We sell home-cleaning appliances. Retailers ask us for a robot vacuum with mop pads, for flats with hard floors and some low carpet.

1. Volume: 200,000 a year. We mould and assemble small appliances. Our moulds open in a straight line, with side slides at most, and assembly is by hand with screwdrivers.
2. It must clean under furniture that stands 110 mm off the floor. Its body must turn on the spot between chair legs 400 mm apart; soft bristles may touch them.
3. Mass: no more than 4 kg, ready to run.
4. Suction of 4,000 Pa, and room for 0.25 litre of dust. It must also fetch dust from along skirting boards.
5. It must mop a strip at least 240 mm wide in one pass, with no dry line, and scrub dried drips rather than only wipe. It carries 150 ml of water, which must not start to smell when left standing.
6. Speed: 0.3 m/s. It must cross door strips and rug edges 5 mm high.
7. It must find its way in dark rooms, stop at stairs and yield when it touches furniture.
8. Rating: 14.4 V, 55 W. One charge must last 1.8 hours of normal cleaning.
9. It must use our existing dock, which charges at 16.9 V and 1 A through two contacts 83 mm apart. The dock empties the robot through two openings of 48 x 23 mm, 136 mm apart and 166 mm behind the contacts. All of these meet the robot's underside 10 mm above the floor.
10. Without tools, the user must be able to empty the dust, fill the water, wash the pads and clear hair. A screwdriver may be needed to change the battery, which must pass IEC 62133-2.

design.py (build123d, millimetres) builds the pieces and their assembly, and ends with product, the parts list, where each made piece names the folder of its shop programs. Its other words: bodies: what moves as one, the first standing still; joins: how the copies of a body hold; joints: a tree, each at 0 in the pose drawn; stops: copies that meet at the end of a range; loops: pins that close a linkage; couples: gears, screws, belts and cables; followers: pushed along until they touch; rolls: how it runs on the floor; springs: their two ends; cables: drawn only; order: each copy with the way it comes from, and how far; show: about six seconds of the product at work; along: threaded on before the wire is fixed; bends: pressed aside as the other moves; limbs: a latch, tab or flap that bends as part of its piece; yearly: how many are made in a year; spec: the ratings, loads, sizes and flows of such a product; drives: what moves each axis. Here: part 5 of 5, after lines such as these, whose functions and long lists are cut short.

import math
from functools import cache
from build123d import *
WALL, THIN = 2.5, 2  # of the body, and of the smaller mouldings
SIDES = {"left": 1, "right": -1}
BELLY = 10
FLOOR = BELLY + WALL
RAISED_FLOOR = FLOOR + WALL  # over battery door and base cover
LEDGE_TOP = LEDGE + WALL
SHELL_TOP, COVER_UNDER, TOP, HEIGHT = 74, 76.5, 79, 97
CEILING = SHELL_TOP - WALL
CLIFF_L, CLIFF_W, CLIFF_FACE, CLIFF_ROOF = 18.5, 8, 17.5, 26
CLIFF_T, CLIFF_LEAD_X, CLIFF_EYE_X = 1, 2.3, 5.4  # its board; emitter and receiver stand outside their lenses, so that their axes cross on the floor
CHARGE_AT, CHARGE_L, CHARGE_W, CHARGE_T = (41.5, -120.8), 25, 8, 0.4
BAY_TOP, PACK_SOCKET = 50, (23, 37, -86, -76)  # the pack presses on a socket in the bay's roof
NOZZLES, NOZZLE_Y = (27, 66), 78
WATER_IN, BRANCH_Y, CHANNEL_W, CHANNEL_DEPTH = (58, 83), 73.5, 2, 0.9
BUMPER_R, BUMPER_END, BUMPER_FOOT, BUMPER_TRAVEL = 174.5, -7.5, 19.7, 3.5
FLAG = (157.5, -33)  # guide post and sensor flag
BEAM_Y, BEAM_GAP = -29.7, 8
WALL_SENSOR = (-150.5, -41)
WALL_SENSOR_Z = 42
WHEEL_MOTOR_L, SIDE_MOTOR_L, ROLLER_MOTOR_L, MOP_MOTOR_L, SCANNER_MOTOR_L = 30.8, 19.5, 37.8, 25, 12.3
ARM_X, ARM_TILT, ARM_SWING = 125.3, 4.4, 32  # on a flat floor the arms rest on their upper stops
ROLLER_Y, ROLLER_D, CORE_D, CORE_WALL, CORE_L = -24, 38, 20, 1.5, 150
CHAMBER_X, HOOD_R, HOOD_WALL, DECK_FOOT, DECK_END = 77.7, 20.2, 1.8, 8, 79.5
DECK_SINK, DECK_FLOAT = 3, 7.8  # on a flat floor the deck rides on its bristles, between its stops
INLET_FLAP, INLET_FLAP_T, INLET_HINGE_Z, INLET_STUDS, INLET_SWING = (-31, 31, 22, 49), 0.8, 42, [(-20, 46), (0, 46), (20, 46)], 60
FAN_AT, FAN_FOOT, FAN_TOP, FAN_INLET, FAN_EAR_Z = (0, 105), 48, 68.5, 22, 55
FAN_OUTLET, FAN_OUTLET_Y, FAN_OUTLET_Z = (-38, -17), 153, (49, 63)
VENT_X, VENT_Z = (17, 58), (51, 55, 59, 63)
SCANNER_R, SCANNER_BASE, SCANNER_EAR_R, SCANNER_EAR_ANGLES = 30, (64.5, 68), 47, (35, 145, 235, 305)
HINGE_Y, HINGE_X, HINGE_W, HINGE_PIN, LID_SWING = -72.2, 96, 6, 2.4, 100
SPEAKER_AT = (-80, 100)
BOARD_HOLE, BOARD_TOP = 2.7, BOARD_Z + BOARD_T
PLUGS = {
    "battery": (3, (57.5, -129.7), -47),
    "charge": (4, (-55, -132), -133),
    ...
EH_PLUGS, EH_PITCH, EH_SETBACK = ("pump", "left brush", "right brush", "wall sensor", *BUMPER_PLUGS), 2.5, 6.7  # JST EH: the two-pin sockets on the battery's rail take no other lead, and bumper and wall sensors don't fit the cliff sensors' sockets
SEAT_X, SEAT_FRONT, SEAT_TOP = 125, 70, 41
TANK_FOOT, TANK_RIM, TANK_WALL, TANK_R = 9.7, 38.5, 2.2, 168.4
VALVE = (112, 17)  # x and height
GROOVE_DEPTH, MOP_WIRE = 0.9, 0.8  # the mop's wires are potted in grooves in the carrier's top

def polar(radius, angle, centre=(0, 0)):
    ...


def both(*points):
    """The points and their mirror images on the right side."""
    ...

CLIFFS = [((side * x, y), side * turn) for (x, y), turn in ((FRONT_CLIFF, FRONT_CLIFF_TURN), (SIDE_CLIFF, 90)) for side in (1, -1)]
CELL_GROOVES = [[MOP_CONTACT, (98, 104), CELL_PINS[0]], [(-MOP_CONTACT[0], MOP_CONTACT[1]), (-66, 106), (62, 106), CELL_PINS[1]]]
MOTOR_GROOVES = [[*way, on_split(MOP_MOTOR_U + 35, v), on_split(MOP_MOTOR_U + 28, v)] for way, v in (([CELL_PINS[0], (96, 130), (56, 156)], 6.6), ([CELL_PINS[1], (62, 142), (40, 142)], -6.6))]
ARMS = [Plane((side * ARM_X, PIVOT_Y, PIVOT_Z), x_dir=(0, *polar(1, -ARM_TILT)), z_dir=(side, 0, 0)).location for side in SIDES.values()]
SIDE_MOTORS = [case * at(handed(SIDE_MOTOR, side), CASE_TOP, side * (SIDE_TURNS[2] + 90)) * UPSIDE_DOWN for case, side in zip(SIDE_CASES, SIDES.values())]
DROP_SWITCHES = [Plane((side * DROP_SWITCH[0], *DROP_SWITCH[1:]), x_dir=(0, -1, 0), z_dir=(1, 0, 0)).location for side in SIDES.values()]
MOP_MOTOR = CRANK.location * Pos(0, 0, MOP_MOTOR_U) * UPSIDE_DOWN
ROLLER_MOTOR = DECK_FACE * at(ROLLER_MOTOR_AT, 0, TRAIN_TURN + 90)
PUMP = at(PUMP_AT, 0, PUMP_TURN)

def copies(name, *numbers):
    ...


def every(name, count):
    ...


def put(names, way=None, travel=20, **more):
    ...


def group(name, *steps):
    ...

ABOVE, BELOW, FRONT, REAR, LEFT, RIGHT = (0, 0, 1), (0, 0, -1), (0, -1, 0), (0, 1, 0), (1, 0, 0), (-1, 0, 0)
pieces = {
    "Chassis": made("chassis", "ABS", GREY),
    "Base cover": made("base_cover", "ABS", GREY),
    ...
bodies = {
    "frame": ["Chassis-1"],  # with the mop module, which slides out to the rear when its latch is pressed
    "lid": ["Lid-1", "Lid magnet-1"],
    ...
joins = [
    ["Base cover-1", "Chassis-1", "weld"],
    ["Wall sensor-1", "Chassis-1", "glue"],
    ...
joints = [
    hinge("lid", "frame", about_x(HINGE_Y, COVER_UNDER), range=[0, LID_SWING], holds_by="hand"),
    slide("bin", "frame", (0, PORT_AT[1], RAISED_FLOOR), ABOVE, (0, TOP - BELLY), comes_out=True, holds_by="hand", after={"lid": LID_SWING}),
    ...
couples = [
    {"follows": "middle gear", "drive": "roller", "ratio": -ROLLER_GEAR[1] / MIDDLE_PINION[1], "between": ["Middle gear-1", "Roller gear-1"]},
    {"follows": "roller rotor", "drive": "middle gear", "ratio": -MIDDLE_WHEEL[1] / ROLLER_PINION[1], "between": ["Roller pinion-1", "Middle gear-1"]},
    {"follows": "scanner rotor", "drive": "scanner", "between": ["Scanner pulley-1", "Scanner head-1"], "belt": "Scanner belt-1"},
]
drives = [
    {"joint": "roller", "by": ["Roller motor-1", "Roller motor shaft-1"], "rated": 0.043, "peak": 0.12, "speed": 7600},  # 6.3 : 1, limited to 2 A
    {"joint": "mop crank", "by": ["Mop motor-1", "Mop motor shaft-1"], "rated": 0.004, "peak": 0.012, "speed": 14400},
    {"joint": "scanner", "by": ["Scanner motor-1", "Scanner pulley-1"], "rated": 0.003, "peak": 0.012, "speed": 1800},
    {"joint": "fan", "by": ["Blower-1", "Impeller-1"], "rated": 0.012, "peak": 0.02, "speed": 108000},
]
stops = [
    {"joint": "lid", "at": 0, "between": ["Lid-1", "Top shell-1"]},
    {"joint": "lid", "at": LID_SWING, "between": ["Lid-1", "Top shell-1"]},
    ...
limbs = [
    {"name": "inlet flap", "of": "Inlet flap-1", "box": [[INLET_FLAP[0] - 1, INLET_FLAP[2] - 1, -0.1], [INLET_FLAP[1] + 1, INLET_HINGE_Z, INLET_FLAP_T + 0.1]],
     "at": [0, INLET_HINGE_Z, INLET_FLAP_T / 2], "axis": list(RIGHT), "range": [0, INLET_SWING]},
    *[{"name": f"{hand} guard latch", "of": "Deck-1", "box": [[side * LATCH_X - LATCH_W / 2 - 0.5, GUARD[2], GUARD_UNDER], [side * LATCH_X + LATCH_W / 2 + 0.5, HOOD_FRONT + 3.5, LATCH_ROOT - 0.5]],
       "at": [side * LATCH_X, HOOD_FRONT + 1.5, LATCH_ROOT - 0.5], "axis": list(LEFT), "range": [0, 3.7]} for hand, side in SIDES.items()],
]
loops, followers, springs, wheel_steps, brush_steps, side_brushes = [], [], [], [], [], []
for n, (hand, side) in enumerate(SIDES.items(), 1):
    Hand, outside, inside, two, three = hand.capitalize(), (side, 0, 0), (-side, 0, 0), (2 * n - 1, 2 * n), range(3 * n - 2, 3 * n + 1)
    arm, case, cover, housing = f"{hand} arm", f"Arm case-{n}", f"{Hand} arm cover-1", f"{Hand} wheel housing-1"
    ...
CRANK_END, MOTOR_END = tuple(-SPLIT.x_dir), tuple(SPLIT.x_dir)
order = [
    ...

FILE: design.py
    group("tank", put("Tank-1"), put("Valve-1", FRONT), put("Electrolysis cell-1", ABOVE, 35), put("Tank lid-1", ABOVE), put("Tank latch-1", ABOVE), put("Filler plug-1", ABOVE)),
    *[group(f"eccentric {n}", put(f"Eccentric-{n}"), put([f"Inner ring-{n + 3}", f"Outer ring-{n + 3}"], way)) for n, way in ((1, MOTOR_END), (2, CRANK_END))],
    group("crank", put(["Mop motor-1", "Mop motor shaft-1"]), put("@eccentric 1", CRANK_END), put("@eccentric 2", CRANK_END)),
    *[group(f"{hand} plate", put(f"{hand.capitalize()} plate-1"), put(copies("Plate pin", 2 * n - 1, 2 * n), ABOVE)) for n, hand in enumerate(SIDES, 1)],
    group("mop", put("Carrier-1"), put(every("Contact rivet", 2) + every("Cell socket", 2), ABOVE), put("Chamber gasket-1", ABOVE), put("Crank seal-1", BELOW), *[put(f"@{hand} plate", BELOW, 25) for hand in SIDES],
          put(every("Plate screw", 4), ABOVE), put("@crank", ABOVE), put("@tank", ABOVE, 30),  # all wires are laid and soldered from above before the tank goes on
          put(every("Carrier screw", 4), BELOW), put(["Left tape-1", "Right tape-1"], BELOW), put(["Left pad-1", "Right pad-1"], BELOW)),
    put("@mop", REAR, 115),
]


# ================================================================ harness
def lead(plug, place=0):
    """Where a wire leaves its plug, so far from the middle, and which way."""
    _, centre, turn = PLUGS[plug]
    return (*polar(place, turn + 90, polar(2, turn, centre)), BOARD_TOP + 2.4), (*polar(1, turn), 0)


def local(frame, point, way):
    return tuple((frame * Pos(*point)).position), tuple((frame * Pos(*way)).position - frame.position)


def terminal(motor, diameter, length, pole):
    return local(motor, (pole * 0.33 * diameter, 0, -length - 3), ABOVE)


def cable(name, diameter, finish, start, end, body="frame"):
    """From start to end through the points of its way; the last stretch is its slack if the end moves."""
    points = [Vector(point) for point in (start[0], *WAYS[name], end[0])]
    ways = [start[1], *[((b - a).normalized() + (c - b).normalized()).normalized() for a, b, c in zip(points, points[1:], points[2:])], end[1]]
    return {"d": diameter, "finish": finish, "through": [[body if point is points[-1] else "frame", list(point), list(way)] for point, way in zip(points, ways)]}


def toward(point, other, reach):
    """On a wire in its groove, so far from one corner toward another."""
    return (*polar(reach, math.degrees(math.atan2(other[1] - point[1], other[0] - point[0])), point), IN_GROOVE)


def in_groove(corners):
    """Points that keep a wire in its groove round each corner."""
    return [toward(corner, other, reach) for before, corner, after in zip(corners, corners[1:], corners[2:]) for other, reach in ((before, 2.4), (before, 0.8), (after, 0.8), (after, 2.4))]


def groove_end(point, other, radius, way):
    """Where such a wire is soldered to a rivet or socket, and which way it runs there."""
    return toward(point, other, radius), tuple(way * (Vector(other) - Vector(point)).normalized())


IN_GROOVE = TANK_FOOT - GROOVE_DEPTH / 2
WAYS = {
    **{f"cell {sign}": in_groove(groove) for sign, groove in zip("+-", CELL_GROOVES)},
    **{f"mop motor {sign}": in_groove(groove) + [(*toward(groove[-1], groove[-2], 0.5)[:2], TANK_FOOT + 0.8)] for sign, groove in zip("+-", MOTOR_GROOVES)},
    "battery": [(73, -138, 51), (70, -127, 32), (42, -116, 49), (30, -104, 54)],
    "charge +": [(-60, -141, 55), (-52, -141, 42), (-42, -135, 40), (-21, -137, 42), (-7, -135, 40), (25, -131, 35), (43, -126, 30), (53, -122, 22)],
    "charge -": [(-67, -139, 48), (-60, -127, 30), (-58, -124, 24)],
    "drip hose": [(59, 91, 68), (49, 74, 59)],
    "fan": [(-45, -36, 61), (-56, -19, 63), (-100, 25, 69), (-103, 59, 68), (-92, 75, 68), (-77, 82, 68), (-30, 94, 69)],
    "left brush +": [(80, -109, 61), (88, -103, 63), (97, -87, 70), (103, -77, 68)],
    "left brush -": [(77, -113, 61), (84, -112, 63), (98, -102, 70)],
    "left bumper sensor": [(81, -101, 61), (91, -96, 62), (103, -92, 62), (115, -88, 62), (125, -83, 62), (135, -72, 64), (143, -55, 64), (153, -32, 44)],
    "left drop switch": [(82, -84, 61), (100, -63, 63), (114, -40, 62), (121, -45, 70)],
    "left front cliff": [(52, -146, 55), (48, -143, 45), (39, -143, 38)],
    "left side cliff": [(83, -91, 62), (92, -78, 65), (97, -68, 66), (106, -52, 67), (130, -31, 69), (143, -22, 64), (149, -16, 54), (149, -10, 35)],
    "left wheel": [(84, -71, 63), (90, -56, 63)],
    "mop +": [(46, -41, 61), (71, -19, 66), (90, 0, 68), (99, 17, 66), (102, 29, 61), (103, 39, 56), (102, 50, 52), (99, 67, 47), (96, 77, 43), (89, 90, 31)],
    "mop -": [(39, -40, 60), (29, -28, 60), (7, -17, 64), (-39, 9, 64), (-93, 18, 65), (-101, 30, 64), (-103, 52, 59), (-100, 65, 54), (-93, 81, 43), (-89, 90, 32)],
    "pump +": [(35, -39, 61), (57, -22, 64), (76, -11, 67), (89, 2, 69), (98, 21, 67), (102, 48, 59), (96, 73, 54), (85, 97, 43), (82, 102, 36)],
    "pump -": [(37, -40, 62), (57, -26, 66), (76, -16, 68), (93, 1, 69), (100, 20, 63), (100, 48, 54), (97, 75, 52), (84, 100, 46), (78, 106, 37)],
    "right brush +": [(-80, -112, 62), (-88, -105, 64), (-97, -87, 70), (-103, -77, 68)],

    "right brush -": [(-79, -110, 59), (-87, -109, 61), (-98, -102, 69)],
    "right bumper sensor": [(-83, -100, 61), (-119, -85, 60), (-128, -78, 60), (-134, -70, 62), (-141, -57, 66), (-148, -43, 62), (-154, -30, 42)],
    "right drop switch": [(-82, -84, 61), (-100, -63, 63), (-114, -40, 62), (-121, -45, 70)],
    "right front cliff": [(-51, -146, 57), (-48, -147, 48), (-35, -144, 38)],
    "right side cliff": [(-84, -91, 62), (-96, -74, 66), (-104, -58, 68), (-117, -42, 69), (-142, -33, 65), (-149, -27, 54), (-149, -21, 36)],
    "right wheel": [(-85, -71, 63), (-90, -56, 62)],
    "roller +": [(21, -43, 60), (21, -36, 59), (23, -26, 57)],
    "roller -": [(24, -41, 61), (30, -9, 61), (31, 2, 54), (31, 9, 44)],
    "scanner": [(-27, -40, 59), (-34, -22, 56), (-36, -4, 56), (-26, 9, 57), (-4, 14, 58), (6, 2, 57), (1, -8, 55), (-22, -8, 57), (-27, -14, 62), (-25, -21, 65)],  # a loop, so that it is plugged in with the top held clear
    "speaker +": [(-55, -43, 60), (-57, -35, 60), (-63, -21, 60), (-98, 24, 60), (-99, 64, 57), (-83, 86, 57)],
    "speaker -": [(-53, -42, 59), (-57, -32, 57), (-66, -17, 56), (-98, 24, 55), (-104, 61, 55), (-87, 84, 56)],
    "suction hose": [(110, 64, 44), (102, 69, 60), (90, 79, 68), (78, 90, 64)],
    "wall sensor": [(-70, -131, 61), (-79, -131, 62), (-88, -119, 61), (-102, -107, 60), (-122, -90, 60), (-131, -79, 59), (-138, -68, 61), (-145, -56, 64), (-149, -45, 61)],
}
POLES = {"+": (1, "red rubber"), "-": (-1, "black rubber")}
SHEATH, SIGNAL, HOSE = "black rubber", "#d8d8d4 rubber", "#e8e8e4 rubber"
harness = [
    ("suction hose", 3.8, HOSE, ((VALVE[0], SEAT_FRONT - WALL - 4.2, VALVE[1] + 10), ABOVE), local(PUMP, (5, 0, 52), BELOW)),
    ("drip hose", 3.8, HOSE, local(PUMP, (-5, 0, 52), ABOVE), ((*WATER_IN, RAISED_FLOOR + 7), BELOW)),
    ("battery", 2.4, SHEATH, lead("battery"), (((PACK_SOCKET[0] + PACK_SOCKET[1]) / 2, PACK_SOCKET[2], BAY_TOP + WALL + 1.8), REAR)),
    ("scanner", 2.5, SHEATH, lead("scanner"), ((-13, -27, SCANNER_BASE[0] + 1.7), (*polar(1, -26), 0))),
    ("fan", 2.6, SHEATH, lead("fan"), ((FAN_AT[0] - 17, FAN_AT[1] - 10, FAN_TOP + 0.8), LEFT)),
    ("wall sensor", 1.2, SIGNAL, lead("wall sensor"), ((*WALL_SENSOR, WALL_SENSOR_Z + 7), BELOW)),
]
for n, (hand, side) in enumerate(SIDES.items()):
    cliffs = [((*polar(CLIFF_LEAD_X, turn, centre), CLIFF_ROOF), BELOW) for centre, turn in CLIFFS[n::2]]
    harness += [
        (f"{hand} wheel", 2.4, SHEATH, lead(f"{hand} wheel"), local(ARMS[n], (0, side * 11, -WHEEL_MOTOR_L - 5.6), (0, -side, 0)), f"{hand} arm"),
        (f"{hand} drop switch", 1.2, SIGNAL, lead(f"{hand} drop switch"), local(DROP_SWITCHES[n], (0, -5, 0), REAR)),
        (f"{hand} side cliff", 1.4, SIGNAL, lead(f"{hand} side cliff"), cliffs[1]),
        (f"{hand} bumper sensor", 1.2, SIGNAL, lead(f"{hand} bumper sensor"), ((side * (FLAG[0] - 3), BEAM_Y, LEDGE_TOP + 9), BELOW)),
        (f"{hand} front cliff", 1.4, SIGNAL, lead(f"{hand} front cliff"), cliffs[0]),
    ]
for (sign, (pole, colour)), to_cell, to_motor in zip(POLES.items(), CELL_GROOVES, MOTOR_GROOVES):
    harness += [
        *[(f"{hand} brush {sign}", 1, colour, lead(f"{hand} brush", pole * EH_PITCH / 2), terminal(motor, 32, SIDE_MOTOR_L, pole * side)) for (hand, side), motor in zip(SIDES.items(), SIDE_MOTORS)],  # crossed on the right, so that both sweep inward
        (f"roller {sign}", 1.3, colour, lead("roller", pole), terminal(ROLLER_MOTOR, 27.7, ROLLER_MOTOR_L, pole), "deck"),
        (f"charge {sign}", 1.3, colour, lead("charge", pole), ((pole * (CHARGE_AT[0] + CHARGE_L / 2 + 2), CHARGE_AT[1], FLOOR + CHARGE_T), BELOW)),
        (f"pump {sign}", 1, colour, lead("pump", pole * EH_PITCH / 2), local(PUMP, (3 * pole, 11.8, 25.5), BELOW)),
        (f"mop {sign}", 1, colour, lead("mop", -pole), ((*to_cell[0], RAISED_FLOOR + 6), BELOW)),
        (f"speaker {sign}", 0.8, colour, lead("speaker", pole), ((SPEAKER_AT[0] + 2 * pole, SPEAKER_AT[1] - 9, CEILING - 4.1), ABOVE)),
        (f"cell {sign}", MOP_WIRE, colour, groove_end(*to_cell[:2], 3, 1), groove_end(*to_cell[:-3:-1], 1.5, -1)),
        (f"mop motor {sign}", MOP_WIRE, colour, groove_end(*to_motor[:2], 1.5, 1), local(MOP_MOTOR, (6.6 * pole, 1.2, -MOP_MOTOR_L - 2.6), FRONT)),
    ]

# Rails. CELLS: 14.4 V (12 to 16.8), from the pack by its socket, the battery plug, a 5 A fuse and the shunt of a monitor, which reads voltage and current.
# VBAT, 4.5 A at most: CELLS through the main switch, which is open in sleep and at reset.
# DOCK: 16.9 V, limited to 1 A by the dock's charger, by the charging plates and the charge plug, through a transistor and a diode into CELLS. The controller sees the dock
# on a divider and ends the charge by voltage, current and the pack's thermistor; at 16.8 V the monitor's alert output ends it too.
# +3.3 V, 0.6 A, for the controller: step-down converter on CELLS or DOCK by two diodes, so that the dock wakes a robot whose pack has cut off.
# +5 V, 1 A: step-down converter on VBAT, for scanner and amplifier. SENSORS, 3.3 V, 0.2 A: regulator on +5 V, for encoders, sensors and dock receivers.
# Wheel motors: an H-bridge each (limited to 0.8 A), with the encoder's supply and two channels in the cable "wheel".
# Roller: an H-bridge limited to 2 A. Side brushes: one low-side transistor. The controller reads the shunt of each and stops it when it jams. Pump: a low-side transistor.
# Mop motor with electrolysis cell: an H-bridge limited to 0.5 A, by two spring contacts that are dead while it is off. All are pulsed to 12 V, by the wires of those names.
# Fan: VBAT and ground on two pins each, speed and tacho lines to its own driver, cable "fan"; held to about 16 W in normal cleaning. Scanner: +5 V, motor pulses and serial data, cable "scanner".
# Cliff and wall sensors: analogue inputs. Bumper sensors, drop switches and keys: inputs of a port expander. Each has a plug of its own. Speaker: class D amplifier.
# There is no stop button: either key, a dropped wheel or a cliff makes the controller turn every driver off.
cables = [cable(*run) for run in harness]

product = {
    "name": "Robot vacuum with laser scanner and vibrating mop pads",
    "yearly": 200000,
    "pieces": pieces,
    "bodies": bodies,
    "joins": joins,
    "joints": joints,
    "stops": stops,
    "loops": loops,
    "couples": couples,
    "followers": followers,
    "springs": springs,
    "limbs": limbs,
    "bends": [["Bellows-1", "Deck-1"], ["Bellows-1", "Guard-1"], ["Crank seal-1", "Left plate-1"], ["Crank seal-1", "Right plate-1"]],
    "rolls": {"along": list(FRONT), "wheels": [["left wheel", "Tyre-1"], ["right wheel", "Tyre-2"], ["caster roller", "Caster roller-1"]]},
    "drives": drives,
    "cables": cables,
    "order": order,
    "show": [
        {"move": {"roll": 240, "left brush": -720, "right brush": 720, "roller": 1440, "mop crank": 2160, "scanner": 1080, "fan": 2880}, "seconds": 3, "steady": True},
        {"move": {"bumper": BUMPER_TRAVEL, "deck": DECK_FLOAT}, "seconds": 0.4},
        {"move": {"bumper": 0, "deck": 0, "roll": 180, "caster": 180}, "seconds": 0.8},
        {"move": {"lid": LID_SWING}, "seconds": 1},
        {"move": {"bin": 60}, "seconds": 0.8},
        {"move": {"left arm": ARM_SWING, "right arm": ARM_SWING}, "seconds": 0.6},
    ],
    "spec": {"grams": 3400, "size": [350, 350, HEIGHT], "volts": 14.4, "watts": 55, "run_hours": 1.8, "flows": [
        {"of": "air", "bar": 0.04, "in": [0, ROLLER_Y - HOOD_R + 6, DECK_FOOT], "out": [sum(FAN_OUTLET) / 2, FAN_OUTLET_Y + 5, VENT_Z[1]], "open": {"inlet flap": INLET_SWING}, "bore": 10},
        *[{"of": "water", "bar": 0.1, "in": [*WATER_IN, RAISED_FLOOR + 6], "out": [x, y, BELLY + 0.5], "bore": 0.8} for x, y in both((NOZZLES[1], NOZZLE_Y))],  # from the drip hose on; valve, hoses and pump lie before it
    ]},
}
